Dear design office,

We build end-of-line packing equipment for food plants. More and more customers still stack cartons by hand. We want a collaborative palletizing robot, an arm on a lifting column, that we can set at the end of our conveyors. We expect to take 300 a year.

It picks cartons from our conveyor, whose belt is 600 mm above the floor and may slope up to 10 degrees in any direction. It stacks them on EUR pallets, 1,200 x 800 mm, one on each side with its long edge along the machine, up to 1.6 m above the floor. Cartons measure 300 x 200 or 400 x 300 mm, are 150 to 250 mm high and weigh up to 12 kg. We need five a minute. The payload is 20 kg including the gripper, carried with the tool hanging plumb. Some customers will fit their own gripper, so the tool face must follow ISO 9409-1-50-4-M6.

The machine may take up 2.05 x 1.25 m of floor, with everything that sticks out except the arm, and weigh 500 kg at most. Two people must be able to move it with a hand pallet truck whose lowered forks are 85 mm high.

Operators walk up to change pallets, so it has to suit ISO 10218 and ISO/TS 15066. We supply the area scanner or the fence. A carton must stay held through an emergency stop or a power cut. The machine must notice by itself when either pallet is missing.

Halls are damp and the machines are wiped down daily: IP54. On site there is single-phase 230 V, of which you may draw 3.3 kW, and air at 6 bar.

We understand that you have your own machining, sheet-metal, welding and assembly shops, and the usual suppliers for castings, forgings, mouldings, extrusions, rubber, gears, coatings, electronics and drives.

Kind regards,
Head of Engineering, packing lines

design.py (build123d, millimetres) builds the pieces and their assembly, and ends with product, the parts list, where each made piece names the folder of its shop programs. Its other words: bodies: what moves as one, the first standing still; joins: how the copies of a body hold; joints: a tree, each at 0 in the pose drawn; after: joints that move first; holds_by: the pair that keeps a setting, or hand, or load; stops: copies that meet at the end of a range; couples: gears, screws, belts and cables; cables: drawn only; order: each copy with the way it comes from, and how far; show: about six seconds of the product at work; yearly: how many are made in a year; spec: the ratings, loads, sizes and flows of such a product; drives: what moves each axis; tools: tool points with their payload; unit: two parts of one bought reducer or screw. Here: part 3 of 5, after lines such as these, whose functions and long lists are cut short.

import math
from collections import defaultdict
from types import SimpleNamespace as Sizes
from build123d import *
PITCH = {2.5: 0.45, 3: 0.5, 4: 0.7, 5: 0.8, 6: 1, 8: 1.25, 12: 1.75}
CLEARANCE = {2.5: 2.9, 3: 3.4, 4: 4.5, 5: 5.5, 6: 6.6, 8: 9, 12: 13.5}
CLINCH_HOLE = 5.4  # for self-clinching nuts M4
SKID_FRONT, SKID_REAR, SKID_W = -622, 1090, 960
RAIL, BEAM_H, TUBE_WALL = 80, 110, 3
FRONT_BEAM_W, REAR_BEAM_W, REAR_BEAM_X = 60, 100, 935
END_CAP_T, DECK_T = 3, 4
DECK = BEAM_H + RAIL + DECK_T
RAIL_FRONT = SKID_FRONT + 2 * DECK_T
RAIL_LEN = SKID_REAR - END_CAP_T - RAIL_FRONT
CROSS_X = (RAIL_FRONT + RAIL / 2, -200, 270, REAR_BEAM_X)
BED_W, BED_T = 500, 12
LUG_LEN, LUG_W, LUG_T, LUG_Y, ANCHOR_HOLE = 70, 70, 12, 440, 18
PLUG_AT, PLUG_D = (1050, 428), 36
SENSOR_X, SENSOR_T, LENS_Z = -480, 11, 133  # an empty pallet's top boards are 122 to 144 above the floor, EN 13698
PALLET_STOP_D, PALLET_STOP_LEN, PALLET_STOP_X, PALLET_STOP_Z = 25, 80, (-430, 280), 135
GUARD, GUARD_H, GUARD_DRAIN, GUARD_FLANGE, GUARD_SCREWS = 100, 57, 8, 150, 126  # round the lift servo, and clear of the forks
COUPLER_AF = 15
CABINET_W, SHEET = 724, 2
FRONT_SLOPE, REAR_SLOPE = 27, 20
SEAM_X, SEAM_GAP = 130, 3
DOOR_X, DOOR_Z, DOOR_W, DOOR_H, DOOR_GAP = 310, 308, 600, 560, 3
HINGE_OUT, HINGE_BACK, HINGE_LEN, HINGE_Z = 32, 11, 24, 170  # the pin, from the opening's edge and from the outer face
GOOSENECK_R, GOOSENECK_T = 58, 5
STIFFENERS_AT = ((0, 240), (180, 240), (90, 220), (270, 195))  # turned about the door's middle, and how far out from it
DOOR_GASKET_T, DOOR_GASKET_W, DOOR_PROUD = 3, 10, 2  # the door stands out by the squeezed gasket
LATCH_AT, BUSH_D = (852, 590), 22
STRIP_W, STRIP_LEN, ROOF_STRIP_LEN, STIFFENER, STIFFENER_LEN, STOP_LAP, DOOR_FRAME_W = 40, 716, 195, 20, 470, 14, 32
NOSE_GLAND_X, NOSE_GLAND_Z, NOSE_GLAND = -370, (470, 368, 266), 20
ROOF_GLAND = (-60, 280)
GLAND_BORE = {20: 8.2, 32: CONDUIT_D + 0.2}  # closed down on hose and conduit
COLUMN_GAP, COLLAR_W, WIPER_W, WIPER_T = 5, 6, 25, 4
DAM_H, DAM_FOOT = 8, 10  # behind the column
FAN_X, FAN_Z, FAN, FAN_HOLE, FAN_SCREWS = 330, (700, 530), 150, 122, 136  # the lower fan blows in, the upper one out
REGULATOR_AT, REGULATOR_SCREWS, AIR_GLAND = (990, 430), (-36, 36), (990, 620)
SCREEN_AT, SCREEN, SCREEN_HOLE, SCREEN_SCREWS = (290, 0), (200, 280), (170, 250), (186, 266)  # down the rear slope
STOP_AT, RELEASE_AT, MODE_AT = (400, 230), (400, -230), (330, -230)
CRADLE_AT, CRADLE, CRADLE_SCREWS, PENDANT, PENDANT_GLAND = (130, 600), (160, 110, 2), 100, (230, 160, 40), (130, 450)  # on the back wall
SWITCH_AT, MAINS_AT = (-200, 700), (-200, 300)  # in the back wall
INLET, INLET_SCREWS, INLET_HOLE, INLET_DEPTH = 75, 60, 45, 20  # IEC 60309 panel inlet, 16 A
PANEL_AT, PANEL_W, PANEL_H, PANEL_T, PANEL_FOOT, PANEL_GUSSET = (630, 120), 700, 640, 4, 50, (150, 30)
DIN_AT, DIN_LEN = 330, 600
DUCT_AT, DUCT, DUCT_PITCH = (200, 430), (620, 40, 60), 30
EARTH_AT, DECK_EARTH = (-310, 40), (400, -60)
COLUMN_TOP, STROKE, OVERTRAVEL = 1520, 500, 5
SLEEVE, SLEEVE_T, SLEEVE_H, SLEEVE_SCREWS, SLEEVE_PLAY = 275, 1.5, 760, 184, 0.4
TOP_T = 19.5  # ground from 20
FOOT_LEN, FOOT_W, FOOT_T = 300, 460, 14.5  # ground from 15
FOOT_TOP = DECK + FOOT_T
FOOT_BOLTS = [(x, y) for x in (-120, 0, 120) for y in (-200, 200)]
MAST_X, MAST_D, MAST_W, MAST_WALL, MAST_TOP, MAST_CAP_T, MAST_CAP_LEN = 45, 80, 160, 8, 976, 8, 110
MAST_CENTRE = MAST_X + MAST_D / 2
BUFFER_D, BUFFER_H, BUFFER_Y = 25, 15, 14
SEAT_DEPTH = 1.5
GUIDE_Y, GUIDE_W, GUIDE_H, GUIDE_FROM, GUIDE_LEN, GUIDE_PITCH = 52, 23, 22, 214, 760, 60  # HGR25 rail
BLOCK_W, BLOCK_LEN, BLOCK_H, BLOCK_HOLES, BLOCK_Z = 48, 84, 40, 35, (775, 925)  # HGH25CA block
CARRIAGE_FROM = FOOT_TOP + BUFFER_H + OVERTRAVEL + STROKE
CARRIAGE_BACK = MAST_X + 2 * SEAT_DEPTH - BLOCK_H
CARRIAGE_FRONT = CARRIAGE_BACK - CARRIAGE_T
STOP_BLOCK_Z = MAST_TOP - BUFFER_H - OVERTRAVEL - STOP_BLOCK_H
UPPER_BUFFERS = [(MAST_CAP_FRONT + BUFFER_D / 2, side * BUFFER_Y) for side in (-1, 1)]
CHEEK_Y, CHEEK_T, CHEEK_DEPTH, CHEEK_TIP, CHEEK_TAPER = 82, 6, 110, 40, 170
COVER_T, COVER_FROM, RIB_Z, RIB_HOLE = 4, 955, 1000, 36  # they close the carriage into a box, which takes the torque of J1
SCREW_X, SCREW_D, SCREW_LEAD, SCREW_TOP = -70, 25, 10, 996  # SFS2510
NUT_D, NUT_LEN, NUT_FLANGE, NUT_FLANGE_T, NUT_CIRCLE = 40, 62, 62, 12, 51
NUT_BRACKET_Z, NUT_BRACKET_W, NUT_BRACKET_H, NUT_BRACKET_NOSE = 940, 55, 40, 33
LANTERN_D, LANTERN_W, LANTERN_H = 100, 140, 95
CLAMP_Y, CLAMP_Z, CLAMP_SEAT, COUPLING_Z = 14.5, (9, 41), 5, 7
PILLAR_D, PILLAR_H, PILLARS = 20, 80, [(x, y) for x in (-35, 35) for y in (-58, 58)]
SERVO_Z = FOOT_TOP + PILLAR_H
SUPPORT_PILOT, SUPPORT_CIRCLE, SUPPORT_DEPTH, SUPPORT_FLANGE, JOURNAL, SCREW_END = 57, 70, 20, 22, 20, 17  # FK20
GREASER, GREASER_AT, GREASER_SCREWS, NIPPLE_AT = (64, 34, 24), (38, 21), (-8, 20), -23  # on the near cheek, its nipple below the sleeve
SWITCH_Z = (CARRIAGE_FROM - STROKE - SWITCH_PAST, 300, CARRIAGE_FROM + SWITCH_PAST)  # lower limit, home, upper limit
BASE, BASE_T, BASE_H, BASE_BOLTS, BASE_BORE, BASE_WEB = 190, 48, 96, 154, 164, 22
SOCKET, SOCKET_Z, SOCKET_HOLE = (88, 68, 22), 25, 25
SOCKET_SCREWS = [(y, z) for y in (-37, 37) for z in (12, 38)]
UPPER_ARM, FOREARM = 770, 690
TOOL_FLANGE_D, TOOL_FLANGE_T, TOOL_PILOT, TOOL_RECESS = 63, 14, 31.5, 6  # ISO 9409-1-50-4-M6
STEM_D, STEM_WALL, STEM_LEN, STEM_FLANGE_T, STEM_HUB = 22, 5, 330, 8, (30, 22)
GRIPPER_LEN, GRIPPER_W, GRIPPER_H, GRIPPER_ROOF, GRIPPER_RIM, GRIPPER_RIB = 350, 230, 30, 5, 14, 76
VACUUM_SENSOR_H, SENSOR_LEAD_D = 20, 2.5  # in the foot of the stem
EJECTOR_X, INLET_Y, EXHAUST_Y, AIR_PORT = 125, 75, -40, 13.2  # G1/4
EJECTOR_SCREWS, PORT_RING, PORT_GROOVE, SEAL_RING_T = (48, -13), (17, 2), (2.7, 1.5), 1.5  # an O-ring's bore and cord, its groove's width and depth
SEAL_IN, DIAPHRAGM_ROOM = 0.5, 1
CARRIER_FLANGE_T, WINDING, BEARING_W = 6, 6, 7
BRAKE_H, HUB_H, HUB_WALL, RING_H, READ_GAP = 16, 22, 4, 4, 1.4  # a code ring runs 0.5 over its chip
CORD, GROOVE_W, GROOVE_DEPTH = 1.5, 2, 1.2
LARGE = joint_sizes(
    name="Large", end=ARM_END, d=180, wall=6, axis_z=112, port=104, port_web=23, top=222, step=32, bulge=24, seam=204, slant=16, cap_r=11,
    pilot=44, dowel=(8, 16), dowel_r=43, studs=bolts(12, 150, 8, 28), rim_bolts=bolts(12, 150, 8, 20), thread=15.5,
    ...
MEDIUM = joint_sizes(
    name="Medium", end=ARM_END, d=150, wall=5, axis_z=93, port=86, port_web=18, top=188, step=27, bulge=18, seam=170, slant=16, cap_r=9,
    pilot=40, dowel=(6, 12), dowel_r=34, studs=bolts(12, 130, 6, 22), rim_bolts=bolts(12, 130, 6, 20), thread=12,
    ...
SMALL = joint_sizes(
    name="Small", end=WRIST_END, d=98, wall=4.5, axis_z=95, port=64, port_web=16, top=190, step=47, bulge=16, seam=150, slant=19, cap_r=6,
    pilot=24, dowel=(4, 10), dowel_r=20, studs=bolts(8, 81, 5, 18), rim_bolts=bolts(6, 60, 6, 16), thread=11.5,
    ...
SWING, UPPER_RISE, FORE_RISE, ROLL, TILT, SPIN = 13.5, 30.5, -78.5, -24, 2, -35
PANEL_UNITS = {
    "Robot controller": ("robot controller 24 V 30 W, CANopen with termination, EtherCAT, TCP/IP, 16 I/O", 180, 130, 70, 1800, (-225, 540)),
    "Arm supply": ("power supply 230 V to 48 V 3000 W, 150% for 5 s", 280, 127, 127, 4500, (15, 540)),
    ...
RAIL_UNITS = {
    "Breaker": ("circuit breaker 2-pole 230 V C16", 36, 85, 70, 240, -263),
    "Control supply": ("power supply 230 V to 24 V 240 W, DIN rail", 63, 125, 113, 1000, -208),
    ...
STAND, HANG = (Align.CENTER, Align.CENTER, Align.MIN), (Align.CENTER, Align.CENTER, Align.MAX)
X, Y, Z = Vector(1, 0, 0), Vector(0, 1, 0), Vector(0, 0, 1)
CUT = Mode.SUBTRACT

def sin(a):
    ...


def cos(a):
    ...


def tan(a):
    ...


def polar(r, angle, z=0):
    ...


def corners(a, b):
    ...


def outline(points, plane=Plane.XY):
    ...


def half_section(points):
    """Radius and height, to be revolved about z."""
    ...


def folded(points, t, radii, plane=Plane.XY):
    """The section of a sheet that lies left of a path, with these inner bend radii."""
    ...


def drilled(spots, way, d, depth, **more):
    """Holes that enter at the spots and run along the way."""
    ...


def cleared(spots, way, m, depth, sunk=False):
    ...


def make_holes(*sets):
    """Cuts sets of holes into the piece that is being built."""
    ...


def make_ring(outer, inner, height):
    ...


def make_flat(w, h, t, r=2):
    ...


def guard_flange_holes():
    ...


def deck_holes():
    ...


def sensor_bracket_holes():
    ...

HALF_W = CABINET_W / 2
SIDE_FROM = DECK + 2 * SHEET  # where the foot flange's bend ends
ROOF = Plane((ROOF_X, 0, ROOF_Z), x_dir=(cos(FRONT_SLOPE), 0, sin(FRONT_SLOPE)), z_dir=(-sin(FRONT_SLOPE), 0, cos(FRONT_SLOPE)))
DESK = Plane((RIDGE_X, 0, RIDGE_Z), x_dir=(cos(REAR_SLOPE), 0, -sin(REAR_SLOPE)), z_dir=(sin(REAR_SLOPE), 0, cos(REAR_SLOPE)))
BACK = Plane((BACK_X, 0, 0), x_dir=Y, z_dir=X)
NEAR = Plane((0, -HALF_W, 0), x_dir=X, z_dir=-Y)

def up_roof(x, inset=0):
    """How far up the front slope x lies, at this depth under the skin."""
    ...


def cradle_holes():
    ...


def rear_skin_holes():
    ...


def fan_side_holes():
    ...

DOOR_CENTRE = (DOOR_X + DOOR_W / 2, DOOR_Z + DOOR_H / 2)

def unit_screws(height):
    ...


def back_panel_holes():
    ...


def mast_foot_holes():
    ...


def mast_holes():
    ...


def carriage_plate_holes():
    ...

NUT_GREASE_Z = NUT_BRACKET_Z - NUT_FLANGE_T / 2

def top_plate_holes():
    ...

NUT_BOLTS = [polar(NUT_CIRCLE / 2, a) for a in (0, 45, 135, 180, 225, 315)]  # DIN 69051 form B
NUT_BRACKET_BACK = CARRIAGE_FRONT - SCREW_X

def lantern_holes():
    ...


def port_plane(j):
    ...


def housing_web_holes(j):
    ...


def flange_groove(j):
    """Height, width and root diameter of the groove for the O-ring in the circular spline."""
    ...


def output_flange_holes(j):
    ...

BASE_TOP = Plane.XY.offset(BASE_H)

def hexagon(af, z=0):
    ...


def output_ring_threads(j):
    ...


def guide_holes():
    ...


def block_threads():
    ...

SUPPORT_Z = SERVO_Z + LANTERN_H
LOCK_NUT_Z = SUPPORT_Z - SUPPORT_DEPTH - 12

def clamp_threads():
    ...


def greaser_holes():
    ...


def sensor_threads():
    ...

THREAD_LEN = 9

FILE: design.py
def make_gland(thread, plugged=False):
    with BuildPart() as gland:
        Cylinder(thread / 2, THREAD_LEN, align=HANG)
        extrude(hexagon(thread + 4), 4)
        Cylinder(thread / 2 + 1.5, 0.85 * thread, align=STAND)
        fillet(gland.edges().group_by(Axis.Z)[-1], thread / 5)
        if not plugged:
            Cylinder(GLAND_BORE[thread] / 2, 2 * thread, mode=CUT)
    return gland.part


def make_gland_nut(thread):
    with BuildPart() as nut:
        extrude(hexagon(thread + 6), -5)
        Cylinder(thread / 2, 5, align=HANG, mode=CUT)
    return nut.part


def make_hinge_pin():
    """The fixed half of a gooseneck hinge; the sheet that it is welded to lies toward -y."""
    with BuildPart() as leaf:
        with Locations(*[(0, SHEET - HINGE_BACK, side * (HINGE_LEN / 2 + 4.1)) for side in (-1, 1)]):
            Box(16, 18, 8, align=(Align.CENTER, Align.MIN, Align.CENTER))
        Cylinder(4, HINGE_LEN + 1)
    return leaf.part


def make_hinge_knuckle():
    """Its neck reaches round the door frame, so the door lifts off its gasket on all four sides."""
    back, r = SHEET - DOOR_PROUD - HINGE_BACK, GOOSENECK_R
    with BuildPart() as leaf:
        with BuildSketch():
            Circle(r + GOOSENECK_T)
            Circle(r, mode=CUT)
            with Locations((0, back)):
                Rectangle(2 * r, 2 * r, align=Align.MIN, mode=Mode.INTERSECT)
            Rectangle(GOOSENECK_T, r + GOOSENECK_T, align=(Align.MAX, Align.MIN))
            with Locations((r, back)):
                Rectangle(22, 4, align=Align.MIN)
            Circle(7.5)
            Circle(4.04, mode=CUT)
        extrude(amount=HINGE_LEN / 2, both=True)
    return leaf.part


LATCH_DEPTH, LATCH_GRIP, LATCH_RAMP = 16, DOOR_PROUD + 2 * SHEET, (6, 1.6)  # the cam's ramps draw the door onto its gasket


def make_latch_housing():
    with BuildPart() as housing:
        with BuildSketch():
            RectangleRounded(30, 98, 5)
        extrude(amount=2)
        Cylinder(BUSH_D / 2, LATCH_DEPTH, align=HANG)
        Cylinder(6, 3 * LATCH_DEPTH, mode=CUT)
    return housing.part


def make_latch_handle():
    with BuildPart() as handle:
        with BuildSketch(Plane.XY.offset(2.05)):
            RectangleRounded(20, 86, 4)
        extrude(amount=5)
        with Locations((0, 0, 2.05)):
            Cylinder(5.97, LATCH_DEPTH + 2.1, align=HANG)
        with Locations((0, 0, -LATCH_DEPTH)):
            Box(8, 8, 2.8, align=HANG)
        with Locations((0, 0, -LATCH_DEPTH - 3)):
            Cylinder(2.5, 10, align=STAND, mode=CUT)
    return handle.part


def make_latch_cam():
    z, (run, rise) = -LATCH_DEPTH - 0.05, LATCH_RAMP
    with BuildPart() as cam:
        extrude(folded([(68, -LATCH_GRIP), (38, -LATCH_GRIP), (24, z), (-10, z)], 3, [1, 1], Plane.XZ), 9, both=True)
        for side in (-1, 1):
            extrude(outline([(side * (9 - run), -LATCH_GRIP), (side * 9, -LATCH_GRIP), (side * 9, -LATCH_GRIP - rise)], Plane.YZ.offset(40)), 28, dir=X, mode=CUT)
        extrude(outline([(68 - run, -LATCH_GRIP), (68, -LATCH_GRIP), (68, -LATCH_GRIP - rise)], Plane.XZ), 9, both=True, mode=CUT)
        with Locations((0, 0, z)):
            Box(8.1, 8.1, 3, align=HANG, mode=CUT)
    return cam.part


def make_filter_fan():
    with BuildPart() as fan:
        with BuildSketch():
            RectangleRounded(FAN, FAN, 6)
        extrude(amount=6)
        with BuildSketch():
            RectangleRounded(FAN_HOLE - 1, FAN_HOLE - 1, 4)
        extrude(amount=-55)
        with Locations((0, 0, 6)), GridLocations(0, 12, 1, 10):
            Box(FAN_HOLE - 8, 7, 5, align=HANG, mode=CUT)
        with Locations((0, 0, -55)):
            Cylinder(57, 40, align=STAND, mode=CUT)
            Cylinder(22, 40, align=STAND)
        make_holes(cleared([(x, y, 6) for x, y in corners(FAN_SCREWS, FAN_SCREWS)], -Z, 4, 6))
    return fan.part


def make_air_regulator():
    """Bracket, body, knob, bowl and gauge; y is up."""
    with BuildPart() as regulator:
        Box(86, 30, 2, align=STAND)
        Box(50, 44, 60, align=STAND)
        with Locations(Plane((0, 0, 35), z_dir=Y)):
            Cylinder(17, 70, align=STAND)
            Cylinder(21, 95, align=HANG)
        with Locations((0, 0, 60)):
            Cylinder(21, 22, align=STAND)
        make_holes(cleared([(x, 0, 2) for x in REGULATOR_SCREWS], -Z, 4, 2))
    return regulator.part


def make_touch_screen():
    with BuildPart() as screen:
        with BuildSketch():
            RectangleRounded(*SCREEN, 8)
        extrude(amount=6)
        with BuildSketch():
            RectangleRounded(SCREEN_HOLE[0] - 1, SCREEN_HOLE[1] - 1, 4)
        extrude(amount=-40)
        with Locations((0, 0, 6)):
            Box(SCREEN[0] - 45, SCREEN[1] - 55, 1, align=HANG, mode=CUT)
        make_holes(cleared([(x, y, 6) for x, y in corners(*SCREEN_SCREWS)], -Z, 4, 6))
    return screen.part

def make_stop_button():
    with BuildPart() as button:
        revolve(half_section([(0, -THREAD_LEN), (BUSH_D / 2, -THREAD_LEN), (BUSH_D / 2, 0), (15, 0), (15, 10), (10, 12), (10, 18), (20, 20), (20, 27), (13, 32), (0, 33)]), Axis.Z)
    return button.part


def make_release_key():
    with BuildPart() as switch:
        revolve(half_section([(0, -THREAD_LEN), (BUSH_D / 2, -THREAD_LEN), (BUSH_D / 2, 0), (15, 0), (15, 8), (9, 12), (9, 20), (0, 20)]), Axis.Z)
        with Locations((0, 0, 20)):
            Box(2, 9, 10, align=HANG, mode=CUT)
    return switch.part


def make_pendant_cradle():
    """Sold with the pendant; y is up."""
    (w, h, t), deep = CRADLE, PENDANT[2] + 8
    with BuildPart() as cradle:
        extrude(folded([(h, 0), (-t, 0), (-t, deep), (35, deep)][::-1], t, [t, t], Plane.YZ), w / 2, both=True)
        make_holes(cradle_holes())
    return cradle.part


def make_pendant():
    """Its stop button is beside the screen, its enabling switch in the left edge."""
    w, h, t = PENDANT
    with BuildPart() as pendant:
        with BuildSketch():
            RectangleRounded(w, h, 18)
        extrude(amount=t)
        fillet(pendant.edges().group_by(Axis.Z)[-1], 6)
        with Locations((-18, 12, t)):
            Box(w - 76, h - 68, 1, align=HANG, mode=CUT)
        with Locations((w / 2 - 30, h / 2 - 32, t)):
            Cylinder(14, 18, align=STAND)
        with Locations((-w / 2, 0, t / 2)):
            Box(10, 50, 16)
    return pendant.part


def make_main_switch():
    with BuildPart() as switch:
        Box(64, 64, 8, align=STAND)
        Cylinder(24, 18, align=STAND)
        Box(12, 56, 32, align=STAND)
        Cylinder(BUSH_D / 2, THREAD_LEN, align=HANG)
    return switch.part


def make_mains_inlet():
    with BuildPart() as inlet:
        add(make_flat(INLET, INLET, 6, 6))
        revolve(half_section([(0, -INLET_DEPTH), (INLET_HOLE / 2 - 1, -INLET_DEPTH), (INLET_HOLE / 2 - 1, 0), (25, 0), (25, 42), (22, 42), (22, 8), (0, 8)]), Axis.Z)
        with Locations((0, 0, 8)), PolarLocations(12.5, 3, 30):
            Cylinder(2.5, 30, align=STAND)
        make_holes(cleared([(x, y, 6) for x, y in corners(INLET_SCREWS, INLET_SCREWS)], -Z, 4, 6))
    return inlet.part


def make_nut(m, af, height):
    with BuildPart() as nut:
        extrude(hexagon(af), height)
        Cylinder(m / 2, height, align=STAND, mode=CUT)
    return nut.part


def make_weld_nut():
    with BuildPart() as nut:
        add(make_nut(8, 13, 10))
        add(make_ring(22.5, 8, 2.5))
    return nut.part


def make_clinch_nut():
    with BuildPart() as nut:
        revolve(half_section([(2, -0.9), (CLINCH_HOLE / 2, -0.9), (CLINCH_HOLE / 2, 0), (3.95, 0), (3.95, 2), (2, 2)]), Axis.Z)
    return nut.part


def make_earth_stud():
    with BuildPart() as stud:
        Cylinder(10, 1.5, align=STAND)
        Cylinder(2.5, 12, align=STAND)
        extrude(hexagon(8, 3), 4)
    return stud.part


def make_contact_block():
    """Screws onto the bush of a button or switch from behind."""
    with BuildPart() as block:
        Box(40, 44, 50, align=HANG)
        Cylinder(BUSH_D / 2, THREAD_LEN, align=HANG, mode=CUT)
    return block.part


def make_panel_unit(name):
    _, w, h, depth, _, _ = PANEL_UNITS[name]
    with BuildPart() as unit:
        Box(min(w, 40), h + 24, 2, align=STAND)
        Box(w, h, depth, align=STAND)
        with Locations((0, -h / 2, depth)):
            Box(w - 8, 2 * 18, 2 * 10, mode=CUT)  # terminals
        with Locations((0, h / 6, depth)), GridLocations(0, 7, 1, 5):
            Box(0.7 * w, 3, 2, align=HANG, mode=CUT)
        make_holes(cleared([(x, y, 2) for x, y in unit_screws(h)], -Z, 4, 2))
    return unit.part


DIN_H = 7.5  # EN 60715 top-hat rail 35 x 7.5


def make_din_rail():
    with BuildPart() as rail:
        hat = [(-17.5, DIN_H - 1), (-13.5, DIN_H - 1), (-13.5, 0), (13.5, 0), (13.5, DIN_H - 1), (17.5, DIN_H - 1), (17.5, DIN_H), (12.5, DIN_H), (12.5, 1), (-12.5, 1), (-12.5, DIN_H), (-17.5, DIN_H)]
        extrude(outline(hat, Plane.YZ), DIN_LEN / 2, both=True)
        make_holes(cleared([(side * (DIN_LEN / 2 - 12), 0, 1) for side in (-1, 1)], -Z, 4, 1))
    return rail.part


def make_rail_unit(name):
    _, w, h, depth, _, _ = RAIL_UNITS[name]
    with BuildPart() as unit:
        with Locations((0, 0, 3)):
            Box(w, h, depth, align=STAND)
        with Locations((0, 0, DIN_H)):
            Box(w, 35, 1, align=HANG, mode=CUT)
            Box(w, 34, DIN_H, align=HANG, mode=CUT)
        with Locations((0, -h / 2, depth + 3), (0, h / 2, depth + 3)):
            Box(w, 2 * 16, 2 * 18, mode=CUT)  # terminals
    return unit.part


def make_wiring_duct():
    length, w, depth = DUCT
    with BuildPart() as duct:
        Box(length, w, depth, align=STAND)
        with Locations((0, 0, 2)):
            Box(length, w - 4, depth, align=STAND, mode=CUT)
        with Locations((0, 0, 12)), GridLocations(DUCT_PITCH, 0, 20, 1):
            Box(12, w, depth, align=STAND, mode=CUT)
        make_holes(cleared([(side * (DIN_LEN / 2 - 12), 0, 2) for side in (-1, 1)], -Z, 4, 2))
    return duct.part


def make_base_socket():
    """z looks out of the base's front; y is up from the base's underside."""
    w, h, depth = SOCKET
    with BuildPart() as socket:
        with BuildSketch():
            with Locations((0, h / 2 + 2)):
                RectangleRounded(w, h, 4)
        extrude(amount=depth)
        make_holes(drilled([(x, y, depth) for x, y in SOCKET_SCREWS], -Z, CLEARANCE[4], depth, sink=(8, depth - 8)), drilled([(0, SOCKET_Z, 0)], Z, SOCKET_HOLE, depth - 14))
        with Locations((0, SOCKET_Z, depth)):
            Box(50, 24, 12, align=HANG, mode=CUT)
    return socket.part


def make_base_plug():
    """Its hood leads the conduit off to the far side."""
    with BuildPart() as plug:
        Box(50.04, 24.04, 12, align=HANG)
        with BuildSketch():
            RectangleRounded(72, 38, 8)
        extrude(amount=28)
        fillet(plug.edges().group_by(Axis.Z)[-1], 7)
    return plug.part


def ejector_threads():
    return drilled([(0, y, 0) for y in (INLET_Y, EXHAUST_Y)], -Z, AIR_PORT, 10)


def ejector_screw_threads():
    return drilled([(0, y, 0) for y in EJECTOR_SCREWS], -Z, 4, 8.5)


def make_ejector():
    """It lies in the vacuum, so each hole in the roof above it has an O-ring round it."""
    (bore, cord), (width, depth) = PORT_RING, PORT_GROOVE
    with BuildPart() as ejector:
        with Locations((0, (INLET_Y + EXHAUST_Y) / 2, 0)):
            Box(30, INLET_Y - EXHAUST_Y + 26, 20, align=HANG)
        with Locations(*[(0, y, -depth) for y in (INLET_Y, EXHAUST_Y, *EJECTOR_SCREWS)]):
            add(make_ring(bore + cord + width, bore + cord - width, depth), mode=CUT)
        make_holes(ejector_threads(), ejector_screw_threads(), drilled([(-15, 20, -13)], X, 8, 19), drilled([(0, y, -10) for y in (INLET_Y, EXHAUST_Y)], -Z, 6, 5))
        with Locations(Plane((0, EXHAUST_Y, -13), z_dir=Y)):
            Cylinder(2, INLET_Y - EXHAUST_Y, align=STAND, mode=CUT)
    return ejector.part


def make_vacuum_sensor():
    with BuildPart() as sensor:
        extrude(hexagon(8), 5)
        Cylinder(4, VACUUM_SENSOR_H, align=STAND)
        Cylinder(2.5, 4, align=HANG)
        Cylinder(0.5, 4, align=HANG, mode=CUT)
    return sensor.part


def make_push_fitting():
    with BuildPart() as fitting:
        extrude(hexagon(17), 8)
        Cylinder(7, 20, align=STAND)
        Cylinder(AIR_PORT / 2, GRIPPER_ROOF + 8, align=HANG)
        Cylinder(3, 60, mode=CUT)
    return fitting.part


def make_silencer():
    with BuildPart() as silencer:
        extrude(hexagon(17), 4)
        Cylinder(AIR_PORT / 2, GRIPPER_ROOF + 8, align=HANG)
        Cylinder(4, 60, mode=CUT)
    return silencer.part


# ================================================================ Where each copy stands, what holds it, and when it goes in
places, bodies, joins, catalogue = defaultdict(list), defaultdict(list, frame=[]), [], {}


def put(piece, body, *locations):
    names = [f"{piece}-{len(places[piece]) + k + 1}" for k in range(len(locations))]
    places[piece] += locations
    bodies[body] += names
    return names


def join(these, those, how):
    joins.extend([a, b, how] for a in these for b in those)


def frame(origin, z_dir, x_dir=None):
    return Location(Plane(origin, x_dir=x_dir, z_dir=z_dir))


def way(f, direction=Z):
    return (f * Pos(direction)).position - f.position


def spot(f, *point):
    return [round(v, 3) for v in (f * Pos(*point)).position]


def step(copies, comes_from=None, travel=60):
    return {"put": copies} if comes_from is None else {"put": copies, "from": [round(v, 6) for v in comes_from], "travel": travel}


def group(name, steps, comes_from, travel):
    return [{"group": name, "steps": steps}, step(["@" + name], comes_from, travel)]


STANDARDS = {"Screw": "ISO4762", "Button screw": "ISO7380", "Countersunk screw": "ISO10642", "Bolt": "ISO4017", "Set screw": "ISO4026"}


def screws(m, length, body, f, holes, seat=0, kind="Screw", travel=0, aside=None):
    """Screws in a set of holes, their heads this far past the holes' mouths. Where the axis isn't free, they come from aside."""
    name = f"{kind} M{m}x{length}"
    catalogue[name] = {"bought": f"{STANDARDS[kind]} M{m}x{length}", "finish": "blackened steel" if kind in ("Screw", "Countersunk screw") else "stainless steel"}
    seat += holes.sink[1] if holes.sink else 0
    names, back, travel = put(name, body, *[f * frame(p + holes.way * seat, -holes.way) for p in holes.spots]), way(f, -holes.way), travel or length + 10
    return {"put": names, "path": [list(back * travel), list(way(f, aside))]} if aside else step(names, back, travel)


def screws_beside(b, body, f, holes, seat=0):
    """Screws round a tube, each brought in from its own side."""
    return [screws(b.m, b.length, body, f, Sizes(**{**vars(holes), "spots": [p]}), seat, travel=2 * b.length, aside=Vector(p.X, p.Y).normalized() * 80) for p in holes.spots]


def dowels(d, length, body, f, holes):
    name = f"Dowel {d}x{length}"
    catalogue[name] = {"bought": f"ISO2338 {d}x{length}"}
    return put(name, body, *[f * frame(p + holes.way * holes.size_depth, -holes.way) for p in holes.spots])


def behind(name, f, *sets):
    """Nuts on the far side of a sheet's holes."""
    return put(name, "frame", *[f * frame(p + h.way * h.depth, h.way) for h in sets for p in h.spots])


def thread(d, pitch, start, end, male=False):
    return {"male": male, "d": d, "pitch": pitch, "from": list(start), "to": list(end)}


def threads_in(holes, pitch=None):
    return [thread(holes.d, pitch or PITCH[holes.d], p, p + holes.way * holes.depth) for p in holes.spots]


def bought(name, what, grams, finish, material="steel", **more):
    catalogue[name] = {"bought": what, "grams": grams, "finish": finish, "material": material, **more}
    return name


def made(name, material, finish):
    catalogue[name] = {"folder": name.lower().replace(" ", "_"), "material": material, "finish": finish}
    return name


STAINLESS, STEEL, ALLOY, ALLOY_7075 = "stainless steel 304", "mild steel S235", "aluminium 6061-T6", "aluminium 7075-T6"
WHITE, GREY, BLACK, DARK = "#e8ecf5 paint", "#b9bec8 paint", "#1b1a22 paint", "#3c4046 paint"
WORLD, DECK_FRAME = Location(), Pos(0, 0, DECK)
EARTH_STUD = bought("Earth stud", "weld-on earth stud M5 with toothed washer and nut", 7, "copper")
# The screws of lift, arm and gripper are set with medium threadlocker, all but those in the ABS caps.


def lay_skid():
    def tube(name):
        return made(name, STAINLESS, "stainless steel")

    middle, rail_y, half = BEAM_H + RAIL / 2, (SKID_W - RAIL) / 2, SKID_W / 2 - END_CAP_T
    rails = put(tube("Rail"), "frame", *[frame((RAIL_FRONT, s * rail_y, middle), X, Y) for s in (-1, 1)])
    cross = put(tube("Cross member"), "frame", *[frame((x, RAIL / 2 - rail_y, middle), Y, X) for x in CROSS_X])
    rail_caps = put(tube("Rail cap"), "frame", *[frame((RAIL_FRONT + RAIL_LEN, s * rail_y, middle), X, Y) for s in (-1, 1)])
    steps = [step(rails), step(cross, Z, 100), step(rail_caps, X)]
    join(cross, rails, "weld")
    joins.extend([cap, rail, "weld"] for cap, rail in zip(rail_caps, rails))
    for name, x in (("Front beam", SKID_FRONT + DECK_T + FRONT_BEAM_W / 2), ("Rear beam", REAR_BEAM_X)):
        beam = put(tube(name), "frame", frame((x, -half, BEAM_H / 2), Y, X))
        caps = put(tube(name + " cap"), "frame", *[frame((x, s * half, BEAM_H / 2), Y * s, X) for s in (-1, 1)])
        join(beam, rails + caps, "weld")
        steps += [step(beam, -Z), step(caps[:1], -Y), step(caps[1:], Y)]
    lugs = put(tube("Anchor lug"), "frame", *[Pos(REAR_BEAM_X + REAR_BEAM_W / 2, s * LUG_Y, 0) for s in (-1, 1)])
    bed = put(tube("Bed plate"), "frame", Pos(0, 0, DECK - DECK_T - BED_T))
    deck, stud = put(tube("Deck"), "frame", DECK_FRAME), put(EARTH_STUD, "frame", DECK_FRAME * Pos(*DECK_EARTH))
    nuts = behind(bought("Weld nut", "flanged weld nut ISO 21670 M8", 13, "stainless steel", STAINLESS, threads=[thread(8, PITCH[8], (0, 0, 0), (0, 0, 10))]), DECK_FRAME, *deck_holes())
    brackets = put(tube("Sensor bracket"), "frame", *SENSOR_FRAMES)
    join(lugs, ["Rear beam-1"], "weld")
    join(bed, cross[1:3], "weld")
    join(deck, rails + nuts + stud + ["Front beam-1"], "weld")
    joins.extend([bracket, rail, "weld"] for bracket, rail in zip(brackets, rails))
    steps += [step(lugs, X), step(bed, Z), *group("deck", [step(deck), step(nuts, -Z, 20), step(stud, Z, 20)], Z, 220), step(brackets[:1], -Y), step(brackets[1:], Y)]
    for s, rail in zip((-1, 1), rails):
        stops = put(tube("Pallet stop"), "frame", *[frame((x, s * SKID_W / 2, PALLET_STOP_Z), Y * s) for x in PALLET_STOP_X])
        join(stops, [rail], "weld")
        steps.append(step(stops, Y * s, 20))
    return steps


def lay_servo_guard():
    f = Pos(SCREW_X, 0, DECK - DECK_T - BED_T - END_CAP_T)
    flange, guard, cap = (put(made(name, STAINLESS, "stainless steel"), "frame", f * Pos(0, 0, z))
                          for name, z in (("Servo guard flange", 0), ("Servo guard", -GUARD_H), ("Servo guard cap", -GUARD_H - END_CAP_T)))
    join(guard, flange + cap, "weld")
    return [*group("servo guard", [step(guard), step(flange, Z, 20), step(cap, -Z, 20)], -Z, GUARD_H), screws(6, 12, "frame", f, guard_flange_holes())]


SENSOR_FRAMES = [frame((SENSOR_X, s * SKID_W / 2, LENS_Z + SENSOR_T / 2), -Z, Y * s) for s in (-1, 1)]  # one looks at each pallet
COUPLERS = [frame((x, y, DECK + COUPLER_AF / 2), polar(1, a), polar(1, a + 90)) for x, y, a in ((-572, -290, -15), (-574, -335, -25))]


def lay_sensors():
    sensor = bought("Pallet sensor", "photoelectric sensor 24 V, diffuse, 300 mm", 45, "#c0452a plastic", "PBT", threads=threads_in(sensor_threads()))
    steps = [step(put(sensor, "frame", *SENSOR_FRAMES), -Z, 20)]
    steps += [screws(3, 12, "frame", f, sensor_bracket_holes()[0]) for f in SENSOR_FRAMES]
    plugs = put(bought("Deck plug", "rubber blanking plug 36", 8, "black rubber", "rubber EPDM"), "frame", *[Pos(PLUG_AT[0], s * PLUG_AT[1], DECK) for s in (-1, 1)])
    couplers = put(bought("Sensor coupler", "M12 plug and socket, 4-pole, mated", 40, "#2c2c3c plastic", "TPU"), "frame", *COUPLERS)
    join(plugs, ["Deck-1"], "press")
    join(couplers, ["Deck-1"], "rests")
    return steps + [step(plugs, Z, 10), step(couplers, Z, 20)]


SCREW_AXIS = Pos(SCREW_X, 0, 0)
MAST = Pos(MAST_CENTRE, 0, FOOT_TOP)
LIMIT_FRAMES = [frame((0, MAST_W / 2, z), Y, X) for z in SWITCH_Z]
CHEEK_FRAMES = [frame((CARRIAGE_FRONT, y, CARRIAGE_FROM), -Y, Z) for y in (-CHEEK_Y, CHEEK_Y + CHEEK_T)]
GREASER_FRAME = CHEEK_FRAMES[0] * Pos(*GREASER_AT, CHEEK_T)


def lay_screw_drive():
    """Ball screw, support, coupling and servo, built up on the lantern."""
    unit = "ball screw 25 x 10, C5, with flanged nut and machined end"
    support, servo = "fixed screw support FK20 with paired angular contact bearings", "AC servo motor 1 kW 230 V, 80 frame, 3.2 N m, brake 24 V, absolute encoder"
    at_servo, at_support = SCREW_AXIS * Pos(0, 0, SERVO_Z), SCREW_AXIS * Pos(0, 0, SUPPORT_Z)
    screw = put(bought("Ball screw", unit, 2400, "steel", threads=[thread(JOURNAL, 1, (0, 0, LOCK_NUT_Z - 2), (0, 0, LOCK_NUT_Z + 14), True)]), "lift screw", SCREW_AXIS)
    nut = put(bought("Ball nut", unit, 460, "steel"), "carriage", SCREW_AXIS * Pos(0, 0, NUT_BRACKET_Z))
    outer, inner = put(bought("Screw support", support, 750, "blackened steel"), "frame", at_support), put(bought("Support inner ring", support, 150, "steel"), "lift screw", at_support)
    lock = put(bought("Lock nut", "bearing lock nut M20x1", 40, "blackened steel", threads=[thread(JOURNAL, 1, (0, 0, 0), (0, 0, 12))]), "lift screw", SCREW_AXIS * Pos(0, 0, LOCK_NUT_Z))
    at_coupling = at_servo * Pos(0, 0, COUPLING_Z)
    coupling = put(bought("Coupling", "clamping disc coupling 19 x 17, 12 N m", 130, "aluminium", "aluminium", threads=threads_in(clamp_threads())), "lift screw", at_coupling)
    lower, upper = (screws(4, 16, "lift screw", at_coupling, cleared([(-CLAMP_SEAT, CLAMP_Y, z)], X, 4, 1), travel=LANTERN_D) for z in CLAMP_Z)
    case, shaft = put(bought("Lift servo", servo, 3000, "black paint", "aluminium"), "frame", at_servo), put(bought("Lift servo shaft", servo, 900, "steel"), "lift screw", at_servo)
    join(coupling, screw + shaft, "clamp")
    holes = lantern_holes()
    return [step(put(made("Lantern", ALLOY, "aluminium"), "frame", at_servo)),
            *group("ball screw", [step(screw + nut), step(outer + inner, -Z, 100), step(lock, -Z, 50), step(coupling, -Z, 40), upper], Z, 110),
            screws(6, 25, "frame", at_servo, holes[1], 6.5 - SUPPORT_FLANGE), step(case + shaft, -Z, 50), screws(6, 20, "frame", at_servo, holes[0], -10), lower]


def lay_carriage():
    at_plate = frame((CARRIAGE_FRONT, 0, CARRIAGE_FROM), X, Z)
    at_bracket = SCREW_AXIS * Pos(0, 0, NUT_BRACKET_Z)
    plate = put(made("Carriage plate", STEEL, DARK), "carriage", at_plate)
    cheeks = put(made("Carriage cheek", STEEL, DARK), "carriage", *CHEEK_FRAMES)
    rib = put(made("Carriage rib", STEEL, DARK), "carriage", SCREW_AXIS * Pos(0, 0, RIB_Z))
    cover = put(made("Carriage cover", STEEL, DARK), "carriage", frame((CARRIAGE_FRONT - CHEEK_DEPTH, 0, COVER_FROM), -X, Z))
    top = put(made("Top plate", STEEL, "#a9acb2 paint"), "carriage", Pos(0, 0, COLUMN_TOP - TOP_T))
    block = bought("Guide block", "linear guide block HGH25CA", 510, "steel", threads=threads_in(block_threads()))
    blocks = put(block, "carriage", *[Pos(MAST_X + SEAT_DEPTH, s * GUIDE_Y, z) for s in (-1, 1) for z in BLOCK_Z])
    greaser = put(bought("Grease distributor", "progressive grease distributor, 5 outlets, with nipple", 330, "zinc steel"), "carriage", GREASER_FRAME)
    grommet = put(bought("Line grommet", "grommet 10 x 4", 1, "black rubber", "rubber NBR"), "carriage", CHEEK_FRAMES[0] * Pos(NUT_GREASE_Z - CARRIAGE_FROM, NUT_BRACKET_BACK, CHEEK_T))
    join(grommet, cheeks[:1], "snap")
    join(cheeks, plate + top + rib + cover, "weld")
    join(plate + cover, top, "weld")
    join(rib, plate + cover, "weld")
    return [step(plate), step(cheeks, -X), step(rib, -X, 120), step(top, Z), step(cover, -X), step(blocks, X), screws(6, 20, "carriage", at_plate, carriage_plate_holes()[0]),
            step(put(made("Nut bracket", ALLOY, "aluminium"), "carriage", at_bracket), -Z, 260), screws(8, 30, "carriage", at_plate, carriage_plate_holes()[1]),
            step(put(made("Stop block", STEEL, "zinc steel"), "carriage", Pos(CARRIAGE_BACK, 0, STOP_BLOCK_Z)), X), screws(8, 30, "carriage", at_plate, carriage_plate_holes()[2]),
            step(greaser + grommet, -Y, 20), screws(5, 30, "carriage", GREASER_FRAME, greaser_holes())]


def lay_lift():
    foot, mast = put(made("Mast foot", STEEL, DARK), "frame", DECK_FRAME), put(made("Mast", STEEL, DARK), "frame", MAST)
    plug, pins = put(made("Mast plug", STEEL, DARK), "frame", MAST), dowels(8, 30, "frame", DECK_FRAME, mast_foot_holes()[3])
    join(plug, mast, "weld")
    join(pins, foot, "press")
    guides = [Pos(MAST_X + SEAT_DEPTH, s * GUIDE_Y, GUIDE_FROM) for s in (-1, 1)]
    buffer = bought("Buffer", f"polyurethane buffer {BUFFER_D} x {BUFFER_H}, 90 Shore A, with M6 stud", 18, "#c9a24a rubber", "polyurethane rubber", threads=[thread(6, 1, (0, 0, 0), (0, 0, -12), True)])
    steps = [step(foot), step(pins, Z, 30), *group("mast", [step(mast), step(plug, -Z, 30)], Z, 30), screws(12, 30, "frame", DECK_FRAME, mast_foot_holes()[2]),
             step(put(bought("Guide rail", "linear guide rail HGR25 x 760", 2440, "steel"), "frame", *guides), -X),
             *[screws(6, 20, "frame", f, guide_holes()) for f in guides],
             step(put(buffer, "frame", *[Pos(0, s * BUFFER_Y, FOOT_TOP) for s in (-1, 1)]), Z, 20),
             step(put(made("Pillar", STEEL, "zinc steel"), "frame", *[Pos(SCREW_X + x, y, FOOT_TOP) for x, y in PILLARS]), Z, 20),
             *group("screw drive", lay_screw_drive(), Z, 900), screws(8, 180, "frame", SCREW_AXIS * Pos(0, 0, SERVO_Z), lantern_holes()[2]),
             *group("carriage", lay_carriage(), Z, 300),
             *[screws(6, 25, "carriage", SCREW_AXIS * Pos(0, 0, NUT_BRACKET_Z), cleared(spots, Z, 6, 1), -NUT_FLANGE_T, travel=120, aside=polar(200, a)) for spots, a in ((NUT_BOLTS[:3], 133), (NUT_BOLTS[3:], 227))]]
    cap = put(made("Mast cap", STEEL, "zinc steel"), "frame", Pos(MAST_CENTRE, 0, MAST_TOP))
    upper_buffers = put(buffer, "frame", *[frame((MAST_CENTRE + x, y, MAST_TOP), -Z, X) for x, y in UPPER_BUFFERS])
    switches = put(bought("Limit switch", "inductive proximity switch 24 V, 5 mm, block form", 70, "#d9a520 plastic", "PBT"), "frame", *LIMIT_FRAMES)
    steps += [{"group": "mast cap", "steps": [step(cap), step(upper_buffers, -Z, 20)]}, {"put": ["@mast cap"], "path": [list(Z * 20), list(X * 130)]},
              screws(4, 20, "frame", MAST, mast_holes()[1], -MAST_CAP_T),
              step(switches, Y, 20), screws(4, 25, "frame", MAST, mast_holes()[2], -18)]
    halves = put(made("Sleeve half", STAINLESS, "stainless steel"), "carriage", *[Pos(0, 0, COLUMN_TOP) * Rot(0, 0, a) for a in (0, 180)])
    join(halves[:1], halves[1:], "weld")
    steps += group("sleeve", [step(halves[:1]), step(halves[1:], X - Y)], Z, 800)
    steps += [screws(6, 12, "carriage", Pos(0, 0, COLUMN_TOP - TOP_T), h, -SLEEVE_T - SLEEVE_PLAY, "Button screw") for h in top_plate_holes()[2:]]
    return [*group("lift", steps, Z, 150), screws(12, 35, "frame", WORLD, cleared([(x, y, FOOT_TOP) for x, y in FOOT_BOLTS], -Z, 12, FOOT_T))]


PANEL = frame((*PANEL_AT, DECK), -Y, X)


def unit_frame(name):
    """Each unit turns its terminals toward the nearer duct."""
    x, y = PANEL_UNITS[name][-1]
    return PANEL * Pos(x, y) * Rot(0, 0, 180 * (y < DIN_AT))


def bolt_to_deck(holes, foot):
    catalogue["Washer M8"] = {"bought": "ISO7089 M8", "finish": "stainless steel"}
    return [step(put("Washer M8", "frame", *[Pos(p + Z * (DECK + foot)) for p in holes.spots]), Z, 10), screws(8, 20, "frame", DECK_FRAME, holes, -foot - 1.6, "Bolt")]


def lay_back_panel():
    steps = [step(put(made("Back panel", "galvanised steel DX51D", "zinc steel"), "frame", PANEL))]
    for name, (what, _, h, _, grams, _) in PANEL_UNITS.items():
        f = unit_frame(name)
        steps += [step(put(bought(name, what, grams, "#5a5f66 paint", "aluminium"), "frame", f), -Y),
                  screws(4, 6, "frame", f, cleared([(x, y, 2) for x, y in unit_screws(h)], -Z, 4, 2), kind="Button screw")]
    rail = put(bought("DIN rail", "top-hat rail 35 x 7.5 x 600", 200, "zinc steel"), "frame", PANEL * Pos(0, DIN_AT))
    ducts = put(bought("Wiring duct", "slotted wiring duct 40 x 60 x 620", 230, "#8d9399 plastic", "PVC"), "frame", *[PANEL * Pos(0, y) for y in DUCT_AT])
    ends = [(s * (DIN_LEN / 2 - 12), y, t) for y, t in ((DIN_AT, 1), (DUCT_AT[0], 2), (DUCT_AT[1], 2)) for s in (-1, 1)]
    catalogue["Nut M5"] = {"bought": "ISO4032 M5"}
    earth = PANEL * Pos(*EARTH_AT)
    steps += [step(rail + ducts, -Y), screws(4, 6, "frame", PANEL, cleared(ends, -Z, 4, 2), kind="Button screw"),
              step(put(bought("Toothed washer", "toothed lock washer DIN 6798 A 5.3", 0.3, "zinc steel"), "frame", earth), -Y), screws(5, 12, "frame", PANEL, back_panel_holes()[1], -0.6),
              step(put("Nut M5", "frame", earth * Pos(0, 0, -PANEL_T) * Rot(180, 0, 0)), Y, 20)]
    for name, (what, _, _, _, grams, x) in RAIL_UNITS.items():
        unit = put(bought(name, what, grams, "#d8d8d2 plastic", "PC"), "frame", PANEL * Pos(x, DIN_AT))
        join(unit, rail, "snap")
        steps.append(step(unit, -Y, 30))
    return [*group("back panel", steps, Z, 100), *bolt_to_deck(deck_holes()[1], PANEL_T)]


def through_wall(name, nut, f, body="frame"):
    """A piece whose threaded bush passes through the sheet, and the nut behind it."""
    return [step(put(name, body, f), way(f), 30), step(put(nut, body, f * Pos(0, 0, -SHEET)), way(f, -Z), 20)]


def bush(d, length=THREAD_LEN):
    return [thread(d, 1.5, (0, 0, 0), (0, 0, -length), True)]


def gland_nut(d):
    return bought(f"Lock nut M{d}", f"gland lock nut M{d}x1.5", 3, "black plastic", "PA6", threads=[thread(d, 1.5, (0, 0, 0), (0, 0, -5))])


def gland(d, f):
    return through_wall(bought(f"Gland M{d}", f"cable gland M{d}x1.5", d // 2, "black plastic", "PA6", threads=bush(d)), gland_nut(d), f)


NOSE_GLAND_FRAMES = [Location(NEAR) * Pos(NOSE_GLAND_X, z) for z in NOSE_GLAND_Z]
ROOF_GLAND_FRAME = Location(ROOF) * Pos(up_roof(ROOF_GLAND[0]), ROOF_GLAND[1])
WIPER_FRAME = Location(ROOF) * Pos(-(SHEET + WIPER_T / 2) * tan(FRONT_SLOPE), 0, -SHEET - WIPER_T)
FAN_FRAMES = [frame((FAN_X, HALF_W, z), Y, -X) for z in FAN_Z]
REGULATOR = frame((REGULATOR_AT[0], HALF_W, REGULATOR_AT[1]), Y, -X)
AIR_GLAND_FRAME = frame((AIR_GLAND[0], HALF_W, AIR_GLAND[1]), Y, -X)
SCREEN_FRAME, STOP_FRAME, RELEASE_FRAME, MODE_FRAME = (Location(DESK) * Pos(*p) for p in (SCREEN_AT, STOP_AT, RELEASE_AT, MODE_AT))
SWITCH_FRAME, MAINS_FRAME, CRADLE_FRAME, PENDANT_GLAND_FRAME = (Location(BACK) * Pos(*p) for p in (SWITCH_AT, MAINS_AT, CRADLE_AT, PENDANT_GLAND))
PENDANT_FRAME = CRADLE_FRAME * Pos(0, PENDANT[1] / 2, CRADLE[2] + 2.2)
HINGE = (DOOR_X - HINGE_OUT, HINGE_BACK - HALF_W)
LATCH = Location(NEAR) * Pos(*LATCH_AT, DOOR_PROUD)
STUDS = [frame((DOOR_X + x, SHEET - HALF_W - proud, DOOR_Z + 180), Y, X) for x, proud in ((-70, 0), (110, DOOR_PROUD), (-250, 0))]  # rear shell, door, nose shell
DOOR_OPENS = 90 + math.degrees(math.atan((HINGE_BACK - 2 * SHEET) / (HINGE_OUT + STOP_LAP)))  # until the hinges meet the door frame

def lay_rear_shell():
    inside = Location(NEAR) * Pos(0, 0, -SHEET)
    skin, near, far = (put(made(name, STEEL, GREY), "frame", WORLD) for name in ("Rear skin", "Door side", "Fan side"))
    strips = put(made("Lap strip", STEEL, GREY), "frame", *[frame((SEAM_X, s * (HALF_W - SHEET), SIDE_FROM + 1 + STRIP_LEN / 2), -Y * s, X) for s in (-1, 1)])
    roof_strips = put(made("Roof strip", STEEL, GREY), "frame", *[Location(ROOF) * Pos(up_roof(SEAM_X), s * (SLEEVE / 2 + WIPER_W + 0.2 + ROOF_STRIP_LEN / 2), -2 * SHEET) for s in (-1, 1)])
    catalogue["Clinch nut M4"] = {"bought": "CLINCH M4"}
    screen_nuts, back_nuts, side_nuts = (behind("Clinch nut M4", WORLD, *sets) for sets in (rear_skin_holes()[:1], rear_skin_holes()[1:], fan_side_holes()))
    at_door = inside * Pos(*DOOR_CENTRE, DOOR_PROUD)
    door, door_frame = put(made("Door", STEEL, GREY), "door", at_door), put(made("Door frame", STEEL, GREY), "frame", inside * Pos(*DOOR_CENTRE, -SHEET))
    gasket = put(bought("Door gasket", f"self-adhesive EPDM foam tape {DOOR_GASKET_W} x {DOOR_GASKET_T}, closed cell", 12, "black foam", "foam"), "door", at_door * Pos(0, 0, -(DOOR_GASKET_T + DOOR_PROUD) / 2))
    ribs = put(made("Door stiffener", STEEL, GREY), "door", *[at_door * Rot(0, 0, a) * frame((0, y, 0), -X, Y) for a, y in STIFFENERS_AT])
    studs = put(EARTH_STUD, "frame", STUDS[0]) + put(EARTH_STUD, "door", STUDS[1])
    pivots = [Pos(*HINGE, DOOR_CENTRE[1] + s * HINGE_Z) for s in (-1, 1)]
    hinge = "weld-on concealed gooseneck hinge, 8 mm pin"
    pins, knuckles = put(bought("Hinge pin", hinge, 45, GREY), "frame", *pivots), put(bought("Hinge knuckle", hinge, 170, GREY), "door", *pivots)
    dam = put(made("Column dam", STEEL, GREY), "frame", Location(ROOF) * Pos(up_roof(SLEEVE / 2 + COLUMN_GAP) + DAM_H * tan(FRONT_SLOPE), 0) * Rot(90, 0, 0))
    wiper = put(made("Rear wiper", "felt", "black felt"), "frame", WIPER_FRAME)
    join(skin, near + far + roof_strips + dam, "weld")
    join(wiper, skin, "glue")
    join(screen_nuts + back_nuts, skin, "press")
    join(side_nuts, far, "press")
    join(strips[:1] + door_frame + pins + studs[:1], near, "weld")
    join(strips[1:], far, "weld")
    join(ribs + knuckles + studs[1:], door, "weld")
    join(gasket, door, "glue")
    steps = [step(skin), step(screen_nuts, -DESK.z_dir, 10), step(back_nuts, -X, 10), step(roof_strips, -ROOF.z_dir, 10), step(dam, ROOF.z_dir, 20), step(near, -Y),
             *group("fan side", [step(far), step(side_nuts, -Y, 10)], Y, 60), step(strips[:1] + door_frame + studs[:1], Y), step(strips[1:], -Y),
             *group("door", [step(door), step(ribs + studs[1:], Y)], -Y, 60), step(pins + knuckles, Y), step(wiper, -ROOF.z_dir, 10), {"put": gasket, "in_place": "wound"}]
    latch = "lockable quarter-turn cabinet latch with flat handle and friction ring"
    lock = put(bought("Latch housing", latch, 70, "chrome", "zinc", threads=bush(BUSH_D, LATCH_DEPTH)), "door", LATCH)
    handle = put(bought("Latch handle", latch, 60, "#24161c plastic", "zinc", threads=[thread(5, 0.8, (0, 0, -LATCH_DEPTH - 2.8), (0, 0, 7 - LATCH_DEPTH))]), "latch", LATCH)
    steps += [step(lock + handle, -Y, 30), step(put(gland_nut(BUSH_D), "door", LATCH * Pos(0, 0, -SHEET)), Y, 30),
              step(put(bought("Latch cam", "cranked cam 68 for a quarter-turn latch", 35, "zinc steel"), "latch", LATCH), Y, 20),
              step(put("Washer M5", "latch", LATCH * Pos(0, 0, -LATCH_DEPTH - 4.05)), Y, 20), screws(5, 10, "latch", LATCH, cleared([(0, 0, -LATCH_DEPTH - 4.05)], Z, 5, 1))]
    catalogue["Washer M5"] = {"bought": "ISO7089 M5"}
    block = [thread(BUSH_D, 1.5, (0, 0, 0), (0, 0, -THREAD_LEN))]
    return steps + [
        step(put(bought("Filter fan", "filter fan 24 V 6 W, 120 mm, IP54", 450, "black plastic", "ABS"), "frame", *FAN_FRAMES), Y, 70),
        screws(4, 10, "frame", WORLD, fan_side_holes()[0], -6, "Button screw"),
        step(put(bought("Air regulator", "filter regulator G1/4, 0.5 to 10 bar, with gauge and bracket", 450, "#2a2c30 paint", "aluminium"), "frame", REGULATOR), Y),
        screws(4, 6, "frame", WORLD, fan_side_holes()[1], -2, "Button screw"),
        step(put(bought("Touch screen", "touch panel 10 inch 24 V 12 W, Ethernet", 1100, "#2a2c30 plastic", "ABS"), "frame", SCREEN_FRAME), DESK.z_dir),
        screws(4, 10, "frame", WORLD, rear_skin_holes()[0], -6, "Button screw"),
        *through_wall(bought("Stop button", "emergency stop mushroom button 22 mm", 45, "#c0281e plastic", "PA6", threads=bush(BUSH_D)),
                      bought("Stop contacts", "contact block 2 NC, 24 V 6 A", 50, "#d9c020 plastic", "PA6", threads=block), STOP_FRAME),
        *through_wall(bought("Release key", "key switch 22 mm, spring return", 60, "chrome", "zinc", threads=bush(BUSH_D)),
                      bought("Release contacts", "contact block 2 NO and 1 NC, 48 V 2 A", 50, "black plastic", "PA6", threads=block), RELEASE_FRAME),
        *through_wall(bought("Mode key", "key switch 22 mm, two positions, automatic and teach", 60, "chrome", "zinc", threads=bush(BUSH_D)),
                      bought("Mode contacts", "contact block 2 NO and 2 NC, 24 V 6 A", 50, "black plastic", "PA6", threads=block), MODE_FRAME),
        *through_wall(bought("Main switch knob", "lockable main switch knob 22 mm", 70, "#c0281e plastic", "PA6", threads=bush(BUSH_D)),
                      bought("Main switch", "load break switch 2-pole 230 V 25 A", 130, "black plastic", "PA6", threads=block), SWITCH_FRAME),
        step(put(bought("Mains inlet", "CEE panel inlet 230 V 16 A, 2P+E", 110, "#2f5fa8 plastic", "PA6"), "frame", MAINS_FRAME), X, 30),
        screws(4, 10, "frame", WORLD, rear_skin_holes()[1], -6, "Button screw"),
        *gland(20, AIR_GLAND_FRAME), *gland(20, PENDANT_GLAND_FRAME),
        step(put(bought("Pendant cradle", "wall cradle for a teach pendant", 480, "#2a2c30 paint"), "frame", CRADLE_FRAME), X, 30),
        screws(4, 6, "frame", CRADLE_FRAME, cradle_holes(), kind="Button screw")]


def lay_nose_shell():
    skin, near, far = (put(made(name, STEEL, GREY), "frame", WORLD) for name in ("Nose skin", "Near nose side", "Far nose side"))
    collar = put(made("Column collar", STAINLESS, "stainless steel"), "frame", Location(ROOF))
    wiper = put(made("Column wiper", "felt", "black felt"), "frame", WIPER_FRAME)
    stud = put(EARTH_STUD, "frame", STUDS[2])
    join(skin, near + far + collar, "weld")
    join(stud, near, "weld")
    join(wiper, skin, "glue")
    socket = bought("Guard socket", f"panel socket M{NOSE_GLAND}x1.5, 8-pole, 24 V, with sealing cap", 25, "black plastic", "PA6", threads=bush(NOSE_GLAND))
    glands = through_wall(socket, gland_nut(NOSE_GLAND), NOSE_GLAND_FRAMES[0]) + [s for f in NOSE_GLAND_FRAMES[1:] for s in gland(NOSE_GLAND, f)]
    return [step(skin), step(near, -Y), step(far, Y), step(stud, Y, 20), step(collar, ROOF.z_dir), step(wiper, -ROOF.z_dir), *glands, *gland(32, ROOF_GLAND_FRAME)]


def lay_cabinet():
    steps = [*group("rear shell", lay_rear_shell(), X, 1000), *group("nose shell", lay_nose_shell(), -X, 620), *bolt_to_deck(deck_holes()[0], SHEET)]
    what = "teach pendant 7 inch 24 V 8 W, three-position enabling switch and stop button, two channels each"
    pendant = put(bought("Teach pendant", what, 1000, "#2a2c30 plastic", "ABS"), "frame", PENDANT_FRAME)
    join(pendant, ["Pendant cradle-1"], "rests")
    return steps + [step(pendant, Z, 120)]


# The arm's axes. Each joint has a frame for its housing (z toward the cap, x through the port) and one for its output.
AHEAD, ACROSS = -polar(1, SWING), polar(1, SWING + 90)
UPPER_WAY, FORE_WAY = (AHEAD * cos(a) + Z * sin(a) for a in (UPPER_RISE, FORE_RISE))
WRIST_AXIS = ACROSS.rotate(Axis((0, 0, 0), FORE_WAY), ROLL)
TOOL_AXIS = Z.rotate(Axis((0, 0, 0), FORE_WAY), ROLL).rotate(Axis((0, 0, 0), WRIST_AXIS), TILT)
SHOULDER = Z * (COLUMN_TOP + BASE_H + LARGE.axis_z) + ACROSS * (LARGE.port + LARGE.axis_z)
ELBOW = SHOULDER + UPPER_WAY * UPPER_ARM
FOREARM_ROOT = ELBOW - ACROSS * (MEDIUM.port + MEDIUM.axis_z)
WRIST = FOREARM_ROOT + FORE_WAY * FOREARM
HAND = WRIST + WRIST_AXIS * (SMALL.port + SMALL.axis_z)
BASE_FRAME = Pos(0, 0, COLUMN_TOP)
F1 = frame(Z * (COLUMN_TOP + BASE_H), Z, ACROSS)
F2 = frame(SHOULDER - ACROSS * LARGE.axis_z, ACROSS, UPPER_WAY)
F3 = frame(ELBOW - ACROSS * MEDIUM.axis_z, ACROSS, -UPPER_WAY)
F4 = frame(FOREARM_ROOT + FORE_WAY * MEDIUM.axis_z, -FORE_WAY, ACROSS)
F5 = frame(WRIST + WRIST_AXIS * SMALL.axis_z, -WRIST_AXIS, -FORE_WAY)
F6 = frame(HAND - TOOL_AXIS * SMALL.axis_z, TOOL_AXIS, -WRIST_AXIS)
TOOL = F6 * Rot(0, 0, SPIN + 90)
GRIPPER = TOOL * Pos(0, 0, -TOOL_FLANGE_T - STEM_LEN)
SOCKET_FRAME = BASE_FRAME * frame((-BASE / 2, 0, 0), -X, -Y)
PLUG_FRAME = SOCKET_FRAME * Pos(0, SOCKET_Z, SOCKET[2])
OVER = Rot(180, 0, 0)


def port(j, f):
    return f * Location(port_plane(j))


def axis(name, j, f, output, housing_on, output_on, ratio, rated, peak, speed, angle):
    return Sizes(name=name, j=j, f=f, output=output, housing_on=housing_on, output_on=output_on, rotor=name + " rotor", ratio=ratio, rated=rated, peak=peak, speed=speed, angle=angle)


# Ratings at the joint: the motor's torque through the gear at 80%, or the reducer's own limit where that is lower.
# Speeds are those of one axis without a carton. With one, gripper and carton make 11.3 kg m about J5, and the controller plans by the rated torques: the tool stays
#   within 30 degrees of plumb and under 5.5 m/s2 sideways, which is 120 degrees a second for J1 at a radius of 1.25 m.
# J1 and J2 have reducers of one size and two ratios, which are listed as one piece
J1 = axis("base", LARGE, F1, BASE_FRAME * Location(BASE_TOP), "shoulder", "carriage", 100, 400, 738, 180, SWING)
J2 = axis("shoulder", LARGE, F2, port(LARGE, F1), "upper arm", "shoulder", 160, 586, 841, 120, UPPER_RISE - 90)
J3 = axis("elbow", MEDIUM, F3, port(MEDIUM, F4), "upper arm", "elbow", 120, 275, 459, 150, FORE_RISE - UPPER_RISE)
J4 = axis("forearm roll", MEDIUM, F4, frame(F4.position, -FORE_WAY, WRIST_AXIS), "elbow", "forearm", 120, 275, 459, 150, -ROLL)
J5 = axis("wrist pitch", SMALL, F5, port(SMALL, F6), "forearm", "wrist", 120, 64, 113, 210, -90 - FORE_RISE - TILT)
J6 = axis("tool spin", SMALL, F6, TOOL, "wrist", "tool", 120, 64, 113, 210, SPIN)
AXES = (J1, J2, J3, J4, J5, J6)


def at(a, z):
    return a.f * Pos(0, 0, z)


def bearing_rings(a, bearing, z):
    what = f"ball bearing {bearing[0]}-2RS, {bearing[1]} x {bearing[2]} x {BEARING_W}"
    return (put(bought(f"Inner ring {bearing[0]}", what, bearing[1] // 3, "steel"), a.rotor, at(a, z)),
            put(bought(f"Outer ring {bearing[0]}", what, bearing[2] // 2, "steel"), a.housing_on, at(a, z)))


def reducer_name(j):
    return f"strain wave reducer, hat type with sealed crossed roller bearing, size {j.gear_size}"


def lay_gear(a):
    """Housing, reducer, seal and output flange, all put in from the output end."""
    j, n, down = a.j, a.j.name, way(a.f, -Z)
    a.housing = put(made(n + " housing", "aluminium A356", WHITE), a.housing_on, a.f)
    flexspline = put(bought(n + " flexspline", reducer_name(j), j.grams[0], "steel"), a.housing_on, a.f)
    spline = put(bought(n + " circular spline", reducer_name(j), j.grams[1], "steel", threads=threads_in(output_ring_threads(j))), a.output_on, a.output)
    seal = put(bought(n + " output seal", f"rotary lip seal {j.gear_out} x {j.gear_d} x {j.seal_w} NBR", j.gear_d // 4, "black rubber", "rubber NBR"), a.housing_on, at(a, j.neck + SEAL_IN))
    flange = a.flange = put(made("Roll flange" if a is J4 else "Spin flange" if a is J6 else n + " output flange", ALLOY_7075, WHITE if a is J6 else "#c9ccd2 anodised aluminium"), a.output_on, a.output)
    z, width, _ = flange_groove(j)
    catalogue[n + " output O-ring"] = {"bought": f"ORING {j.gear_bore - 2.5}x{CORD}"}
    o_ring = put(n + " output O-ring", a.output_on, a.output * Pos(0, 0, z + width / 2))
    a.shaft = put(made(n + " output shaft", STAINLESS, "stainless steel"), a.output_on, a.output)
    a.driven = flexspline if a in (J1, J2) else spline  # these two carry their housings round
    holes = output_flange_holes(j)
    dowel = dowels(*j.dowel, a.output_on, a.output, holes[1])
    join(seal, a.housing, "press")
    join(dowel, flange, "press")
    join(a.shaft, flange, "press")
    return [step(a.housing), step(flexspline + spline, down, j.gear_top + 5), screws(j.ring_bolts.m, j.ring_bolts.length, a.housing_on, a.f, housing_web_holes(j)[0], -j.gear_ring, travel=j.web_top),
            step(seal, down, 20), *group(a.name + " output", [step(flange), step(a.shaft, -down, 40), step(o_ring, -down, j.tube_top), step(dowel, down, 20)], down, j.tube_top + 5),
            screws(j.out_bolts.m, j.out_bolts.length, a.output_on, a.output, holes[0])]


def encoder_magnet(e):
    """A code ring. Its field dies out within a pole's length, so the chip on the board's other face reads none of it."""
    what = f"nonius magnet ring {e.ring_d} x {e.ring_seat} x {RING_H} on a steel back, {e.pole_pairs} and {e.pole_pairs - 1} pole pairs"
    return bought(e.name + " encoder magnet", what, round((e.ring_d ** 2 - e.ring_seat ** 2) / 48), "blackened steel")


def encoder_shim(e):
    return bought(e.name + " shim", f"shim ring DIN 988 {e.ring_seat} x {e.shim_d}, 0.1 to 0.5 as the code ring's gap asks", 1, "steel")
